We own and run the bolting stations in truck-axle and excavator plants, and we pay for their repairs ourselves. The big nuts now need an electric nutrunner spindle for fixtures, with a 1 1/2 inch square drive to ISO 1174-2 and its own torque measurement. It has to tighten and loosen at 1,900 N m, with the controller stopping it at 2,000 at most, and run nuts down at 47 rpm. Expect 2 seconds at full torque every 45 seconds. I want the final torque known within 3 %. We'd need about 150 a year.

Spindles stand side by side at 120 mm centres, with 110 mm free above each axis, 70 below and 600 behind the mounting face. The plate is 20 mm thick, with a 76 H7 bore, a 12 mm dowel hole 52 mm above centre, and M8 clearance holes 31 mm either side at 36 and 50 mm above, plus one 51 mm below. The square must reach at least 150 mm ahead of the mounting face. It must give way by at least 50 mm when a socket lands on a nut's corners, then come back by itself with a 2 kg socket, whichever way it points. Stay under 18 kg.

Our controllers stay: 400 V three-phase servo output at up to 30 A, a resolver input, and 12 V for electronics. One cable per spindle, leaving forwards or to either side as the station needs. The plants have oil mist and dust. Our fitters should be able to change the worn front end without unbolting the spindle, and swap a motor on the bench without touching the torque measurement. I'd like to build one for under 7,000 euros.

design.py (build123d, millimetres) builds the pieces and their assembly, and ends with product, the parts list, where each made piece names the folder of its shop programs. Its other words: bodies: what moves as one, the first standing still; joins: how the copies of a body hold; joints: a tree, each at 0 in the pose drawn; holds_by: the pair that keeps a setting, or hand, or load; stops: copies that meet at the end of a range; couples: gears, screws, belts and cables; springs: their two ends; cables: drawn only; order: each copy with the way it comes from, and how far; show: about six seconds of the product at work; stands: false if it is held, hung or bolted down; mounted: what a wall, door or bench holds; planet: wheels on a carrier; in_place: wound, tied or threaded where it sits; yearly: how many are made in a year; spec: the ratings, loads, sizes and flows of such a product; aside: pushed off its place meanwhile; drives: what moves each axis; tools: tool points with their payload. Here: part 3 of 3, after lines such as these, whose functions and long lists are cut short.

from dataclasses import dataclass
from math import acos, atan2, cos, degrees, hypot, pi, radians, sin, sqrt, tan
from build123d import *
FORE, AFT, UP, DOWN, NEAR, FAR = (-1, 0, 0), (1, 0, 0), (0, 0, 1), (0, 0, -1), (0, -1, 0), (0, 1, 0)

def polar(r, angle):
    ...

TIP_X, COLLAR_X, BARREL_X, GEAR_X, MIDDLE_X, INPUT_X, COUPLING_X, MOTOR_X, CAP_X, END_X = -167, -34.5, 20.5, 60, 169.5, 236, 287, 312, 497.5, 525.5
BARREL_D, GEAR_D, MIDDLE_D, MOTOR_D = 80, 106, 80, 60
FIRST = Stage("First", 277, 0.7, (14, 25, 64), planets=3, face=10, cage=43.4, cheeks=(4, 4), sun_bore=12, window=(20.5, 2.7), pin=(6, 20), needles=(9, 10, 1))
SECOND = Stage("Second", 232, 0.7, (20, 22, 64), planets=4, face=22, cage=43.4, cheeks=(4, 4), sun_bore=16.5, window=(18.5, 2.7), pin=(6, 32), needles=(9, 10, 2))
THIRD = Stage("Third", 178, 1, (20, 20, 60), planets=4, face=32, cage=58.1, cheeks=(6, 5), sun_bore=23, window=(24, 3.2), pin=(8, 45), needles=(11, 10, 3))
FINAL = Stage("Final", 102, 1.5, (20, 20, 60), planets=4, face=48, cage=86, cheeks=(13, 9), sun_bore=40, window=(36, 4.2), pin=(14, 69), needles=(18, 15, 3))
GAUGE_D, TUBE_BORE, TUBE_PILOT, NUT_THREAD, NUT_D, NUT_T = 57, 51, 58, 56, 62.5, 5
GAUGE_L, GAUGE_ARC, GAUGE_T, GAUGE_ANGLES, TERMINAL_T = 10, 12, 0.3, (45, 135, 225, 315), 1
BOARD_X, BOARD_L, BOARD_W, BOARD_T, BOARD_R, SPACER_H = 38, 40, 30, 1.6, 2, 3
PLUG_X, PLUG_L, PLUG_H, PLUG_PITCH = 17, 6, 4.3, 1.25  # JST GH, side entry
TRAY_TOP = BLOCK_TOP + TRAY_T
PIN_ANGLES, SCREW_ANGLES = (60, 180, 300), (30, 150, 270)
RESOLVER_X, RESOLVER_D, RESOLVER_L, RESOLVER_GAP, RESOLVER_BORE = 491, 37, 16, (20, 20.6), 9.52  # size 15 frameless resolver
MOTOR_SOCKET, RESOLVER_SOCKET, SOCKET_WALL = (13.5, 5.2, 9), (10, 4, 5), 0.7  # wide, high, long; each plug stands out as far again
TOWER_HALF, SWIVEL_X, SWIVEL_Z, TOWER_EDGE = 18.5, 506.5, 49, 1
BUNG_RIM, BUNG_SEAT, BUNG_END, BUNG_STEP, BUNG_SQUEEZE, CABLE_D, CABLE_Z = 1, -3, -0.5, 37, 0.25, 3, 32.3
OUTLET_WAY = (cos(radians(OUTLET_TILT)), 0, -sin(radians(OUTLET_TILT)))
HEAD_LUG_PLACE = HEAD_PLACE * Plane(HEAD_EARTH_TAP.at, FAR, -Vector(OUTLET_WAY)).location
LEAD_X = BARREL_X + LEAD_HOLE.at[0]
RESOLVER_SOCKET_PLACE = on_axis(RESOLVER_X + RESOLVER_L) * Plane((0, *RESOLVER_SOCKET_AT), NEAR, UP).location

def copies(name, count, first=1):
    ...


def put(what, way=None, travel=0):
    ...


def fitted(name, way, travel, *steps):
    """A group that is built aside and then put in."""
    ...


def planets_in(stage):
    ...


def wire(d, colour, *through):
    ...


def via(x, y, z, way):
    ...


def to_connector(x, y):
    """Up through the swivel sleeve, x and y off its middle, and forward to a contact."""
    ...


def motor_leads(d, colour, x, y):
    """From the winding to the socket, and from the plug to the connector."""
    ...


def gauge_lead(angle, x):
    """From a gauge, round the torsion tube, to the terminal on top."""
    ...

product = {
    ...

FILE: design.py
    # Servo amplifier, supplies, fuses and emergency stop are in the controller's cabinet; the stop cuts the amplifier, which also brakes. At the connector:
    #   motor       3 x 400 V from the amplifier (335 V of back-EMF at full speed), 20 A at 2,000 N m, 23 A peak: three 1.5 mm2 PTFE leads on 30 A contacts
    #   earth       1.5 mm2 to screws of their own on the motor's rear plate and in the tower head; seats and threads are masked from anodising
    #   thermistor  5 V, 1 mA from the controller's temperature input: one pair
    #   resolver    7 V 10 kHz, 50 mA from the controller's resolver input: three twisted pairs in one shield
    #   board       12 V, 30 mA from the controller; torque signal, reference and memory bus go back: six shielded cores under the hoods
    #   bridge      5 V, 14 mA from the board's regulator: four cores to the terminal on the torsion tube, and a pair to each gauge
    # The tower is wired and tested as one loom, which ends in the motor's, the resolver's and the board's plug and the earth lug
    "cables": [
        *motor_leads(2.2, "brown", 2.8, -3.9), *motor_leads(2.2, "black", 3.4, -1.6), *motor_leads(2.2, "grey", 3.4, 0.7), *motor_leads(1.2, "white", 4.2, 2.5),
        wire(2.2, "green", via(RESOLVER_X + RESOLVER_L + 1.5, 9.3, 22.3, (0, -1, 1)), via(SWIVEL_X + 1.8, 4.3, 33, UP), *to_connector(1.8, 4.3)),
        wire(2.2, "green", ["outlet", (HEAD_LUG_PLACE * Pos(5, 0, 3)).position, -Vector(OUTLET_WAY)], to_connector(1.8, 4.3)[-1]),
        wire(2.5, "orange", ["frame", (RESOLVER_SOCKET_PLACE * Pos(-2.5, RESOLVER_SOCKET[1] / 2, 2 * RESOLVER_SOCKET[2])).position, UP], *to_connector(-1.2, 4.5)),
        wire(CABLE_D, "orange", via(BARREL_X + BOARD_X + PLUG_X + PLUG_L / 2, 0, 64.8, AFT), via(116, 0, 62, AFT), via(168, 0, 61, AFT), via(225, 0, 51, (1, 0, -0.23)), via(285, 0, 38, AFT),
             via(450, 0, 36, AFT), via(480, 0, CABLE_Z, AFT), via(CAP_X + BUNG_END, 0, CABLE_Z, AFT), *to_connector(0, 0)),
        wire(1.6, "white", via(LEAD_X, 0, GAUGE_D / 2 + TERMINAL_T, UP), via(LEAD_X, 0, TRAY_TOP + 1, UP), via(BARREL_X + BOARD_X - PLUG_X - PLUG_L / 2, 0, 64.8, AFT)),
        gauge_lead(45, LEAD_X + 1.5), gauge_lead(135, LEAD_X + 1.5), gauge_lead(-45, LEAD_X), gauge_lead(225, LEAD_X),
    ],
    "order": [
        put("Flange-1"), put("Locating pin-1", FORE, 25), put("Barrel O-ring-1", AFT, 10),
        *fitted("transducer", AFT, 30, put("Torsion tube-1"), *[put(f"Strain gauge-{k}", (0, *polar(1, a)), 10) for k, a in enumerate(GAUGE_ANGLES, 1)], put("Bridge terminal-1", UP, 10),
                {"put": ["Gauge coat-1"], "in_place": "poured"}),
        put("Ring nut-1", FORE, 30), put("Barrel-1", AFT, 70), put(copies("Barrel screw", 2), AFT, 50),
        *fitted("gear housing", AFT, 30, put("Gear housing-1"), put("Barrel O-ring-2", FORE, 10)), put("Ring nut-2", AFT, 110),
        *fitted("final stage", AFT, 200, put("Output carrier-1"), put(["Main bearing inner-1", "Main bearing outer-1"], FORE, 115),
                *fitted("guide", AFT, 140, put("Spring guide-1"), put("Guide rod-1", FORE, 10), put("Guide O-ring-1", AFT, 10)),
                put("Guide circlip-1", AFT, 75), put("Final sun washer-1", AFT, 70), *planets_in(FINAL)),
        put(["Nose bearing inner-1", "Nose bearing outer-1"], FORE, 35), put("Hub circlip-1", FORE, 25), put("Lip seal-1", FORE, 25),
        *fitted("third stage", AFT, 80, put("Third carrier-1"), put("Third sun washer-1", AFT, 50), *planets_in(THIRD)),
        *fitted("middle housing", AFT, 75, put("Middle housing-1"), put("Large O-ring-1", FORE, 10)), put("Main nut-1", AFT, 90), put("Large stage washer-1", AFT, 35),
        *fitted("second stage", AFT, 70, put("Second carrier-1"), put("Second sun washer-1", AFT, 35), *planets_in(SECOND)),
        *fitted("input housing", AFT, 50, put("Input housing-1"), put("Middle O-ring-1", FORE, 25)), put("Input nut-1", AFT, 70),
        *fitted("first stage", AFT, 75, put("First carrier-1"), *planets_in(FIRST)), put("Small stage washer-1", AFT, 15),
        put("Motor coupling-1", AFT, 20),  # it is only started here, and draws the motor in as it is turned home
        *fitted("motor", AFT, 45,
                put("Motor tube-1"), put(["Motor stator-1", "Motor rotor-1"], AFT, 170),  # the magnets are bonded to their shaft first and go in with it
                *fitted("rotor shaft", FORE, 230, put("Rotor shaft-1"), put(["Drive bearing inner-1", "Drive bearing outer-1"], FORE, 45)),
                *fitted("front plate", FORE, 45, put("Motor front plate-1"), put("Small O-ring-1", FORE, 10)),
                *fitted("rear plate", AFT, 50, put("Motor rear plate-1"), put("Bearing wave washer-1", FORE, 20), put(["Tail bearing inner-1", "Tail bearing outer-1"], FORE, 20), put("Tail circlip-1", FORE, 20),
                        put("Motor socket-1", UP, 15)),
                *[put(f"Motor screw-{k}", (0, *polar(1, a)), 15) for k, a in enumerate(SCREW_ANGLES, 1)],
                put(["Resolver stator-1", "Resolver rotor-1"], AFT, 30), put("Resolver nut-1", AFT, 15), put("Resolver socket-1", AFT, 20),
                put([*copies("Clamp washer", 3), "Earth lug-1"], AFT, 15), put([*copies("Clamp screw", 3), "Earth screw-1"], AFT, 15)),
        put("Motor plug-1", AFT, 35), put("Resolver plug-1", UP, 15),
        *fitted("tower", AFT, 35,
                put("Rear cap-1"), put("Swivel stop pin-1", UP, 10),
                *fitted("head", UP, 20, put("Tower head-1"), *fitted("sleeve", DOWN, 15, put("Swivel sleeve-1"), put("Swivel O-ring-1", UP, 20)),
                        put("Earth lug-2", -Vector(OUTLET_WAY), 35), put("Earth screw-2", -Vector(OUTLET_WAY), 40)),
                *[{"put": [name], "path": [[0, 0, -7], [-40, 0, 0]]} for name in ("Swivel wave washer-1", "Swivel circlip-1")], put("Swivel lock screw-1", AFT, 15), put("Cable bung-1", FORE, 20)),
        *[put(f"Motor screw-{k}", (0, *polar(1, a)), 15) for k, a in enumerate(SCREW_ANGLES, 4)],
        put("Board tray-1", UP, 30), put(copies("Tray screw", 2), UP, 20), put("Grommet-1", UP, 25), put(copies("Board spacer", 2), UP, 20),
        *fitted("board", UP, 20, put("Transducer board-1"), put(["Bridge plug-1", "Signal plug-1"], UP, 10)), put(copies("Board screw", 2), UP, 20),
        {"put": ["Rear hood-1"], "path": [[-12, 0, 0], [0, 0, 70]]}, {"put": ["Long duct-1"], "path": [[-5, 0, 0], [0, 0, 30]]},
        put(["Short duct-1", "Flange cap-1"], UP, 30), put(["Front hood-1", "Middle hood-1"], UP, 40), put([*copies("Hood screw", 10), *copies("Flange cap screw", 2)], UP, 30),
        # The connector hangs on its leads until the hood under it is screwed down; their spare length then lies in the head
        *[put(what, -Vector(OUTLET_WAY), 20) for what in ("Connector plate-1", copies("Plate screw", 2), "Connector-1", copies("Connector screw", 4), "Connector shell-1")],
        put("Spring-1", FORE, 160),
        *fitted("slide", FORE, 70, put("Output shaft-1"), put("Collar-1", AFT, 75), *fitted("stop", AFT, 65, put("Stop ring-1"), put("Stop buffer-1", FORE, 10)),
                {**put("Stop pin-1", NEAR, 40), "aside": {"Collar-1": [-15, 0, 0]}}),
        put("Stop screw-1", NEAR, 45),
    ],
    "show": [
        {"move": {"outlet": 120}, "seconds": 0.8},
        {"move": {"slide": 45}, "seconds": 0.8},
        {"move": {"spindle": 60, "slide": 35}, "seconds": 0.8},
        {"move": {"spindle": 660, "slide": 20}, "seconds": 2.2, "steady": True},
        {"move": {"spindle": 720}, "seconds": 1},
        {"move": {"slide": 0, "outlet": 0}, "seconds": 0.8},
    ],
    "stands": False,
    "mounted": ["Flange-1"],
    # The watts are the mean draw over a cycle
    "spec": {"size": [END_X - TIP_X, GEAR_D, 157], "grams": 17100, "volts": 400, "watts": 500, "mates": [["Flange-1", "M8"]], "loads": [{"joint": "spindle", "newton_metres": 2000}]},
}
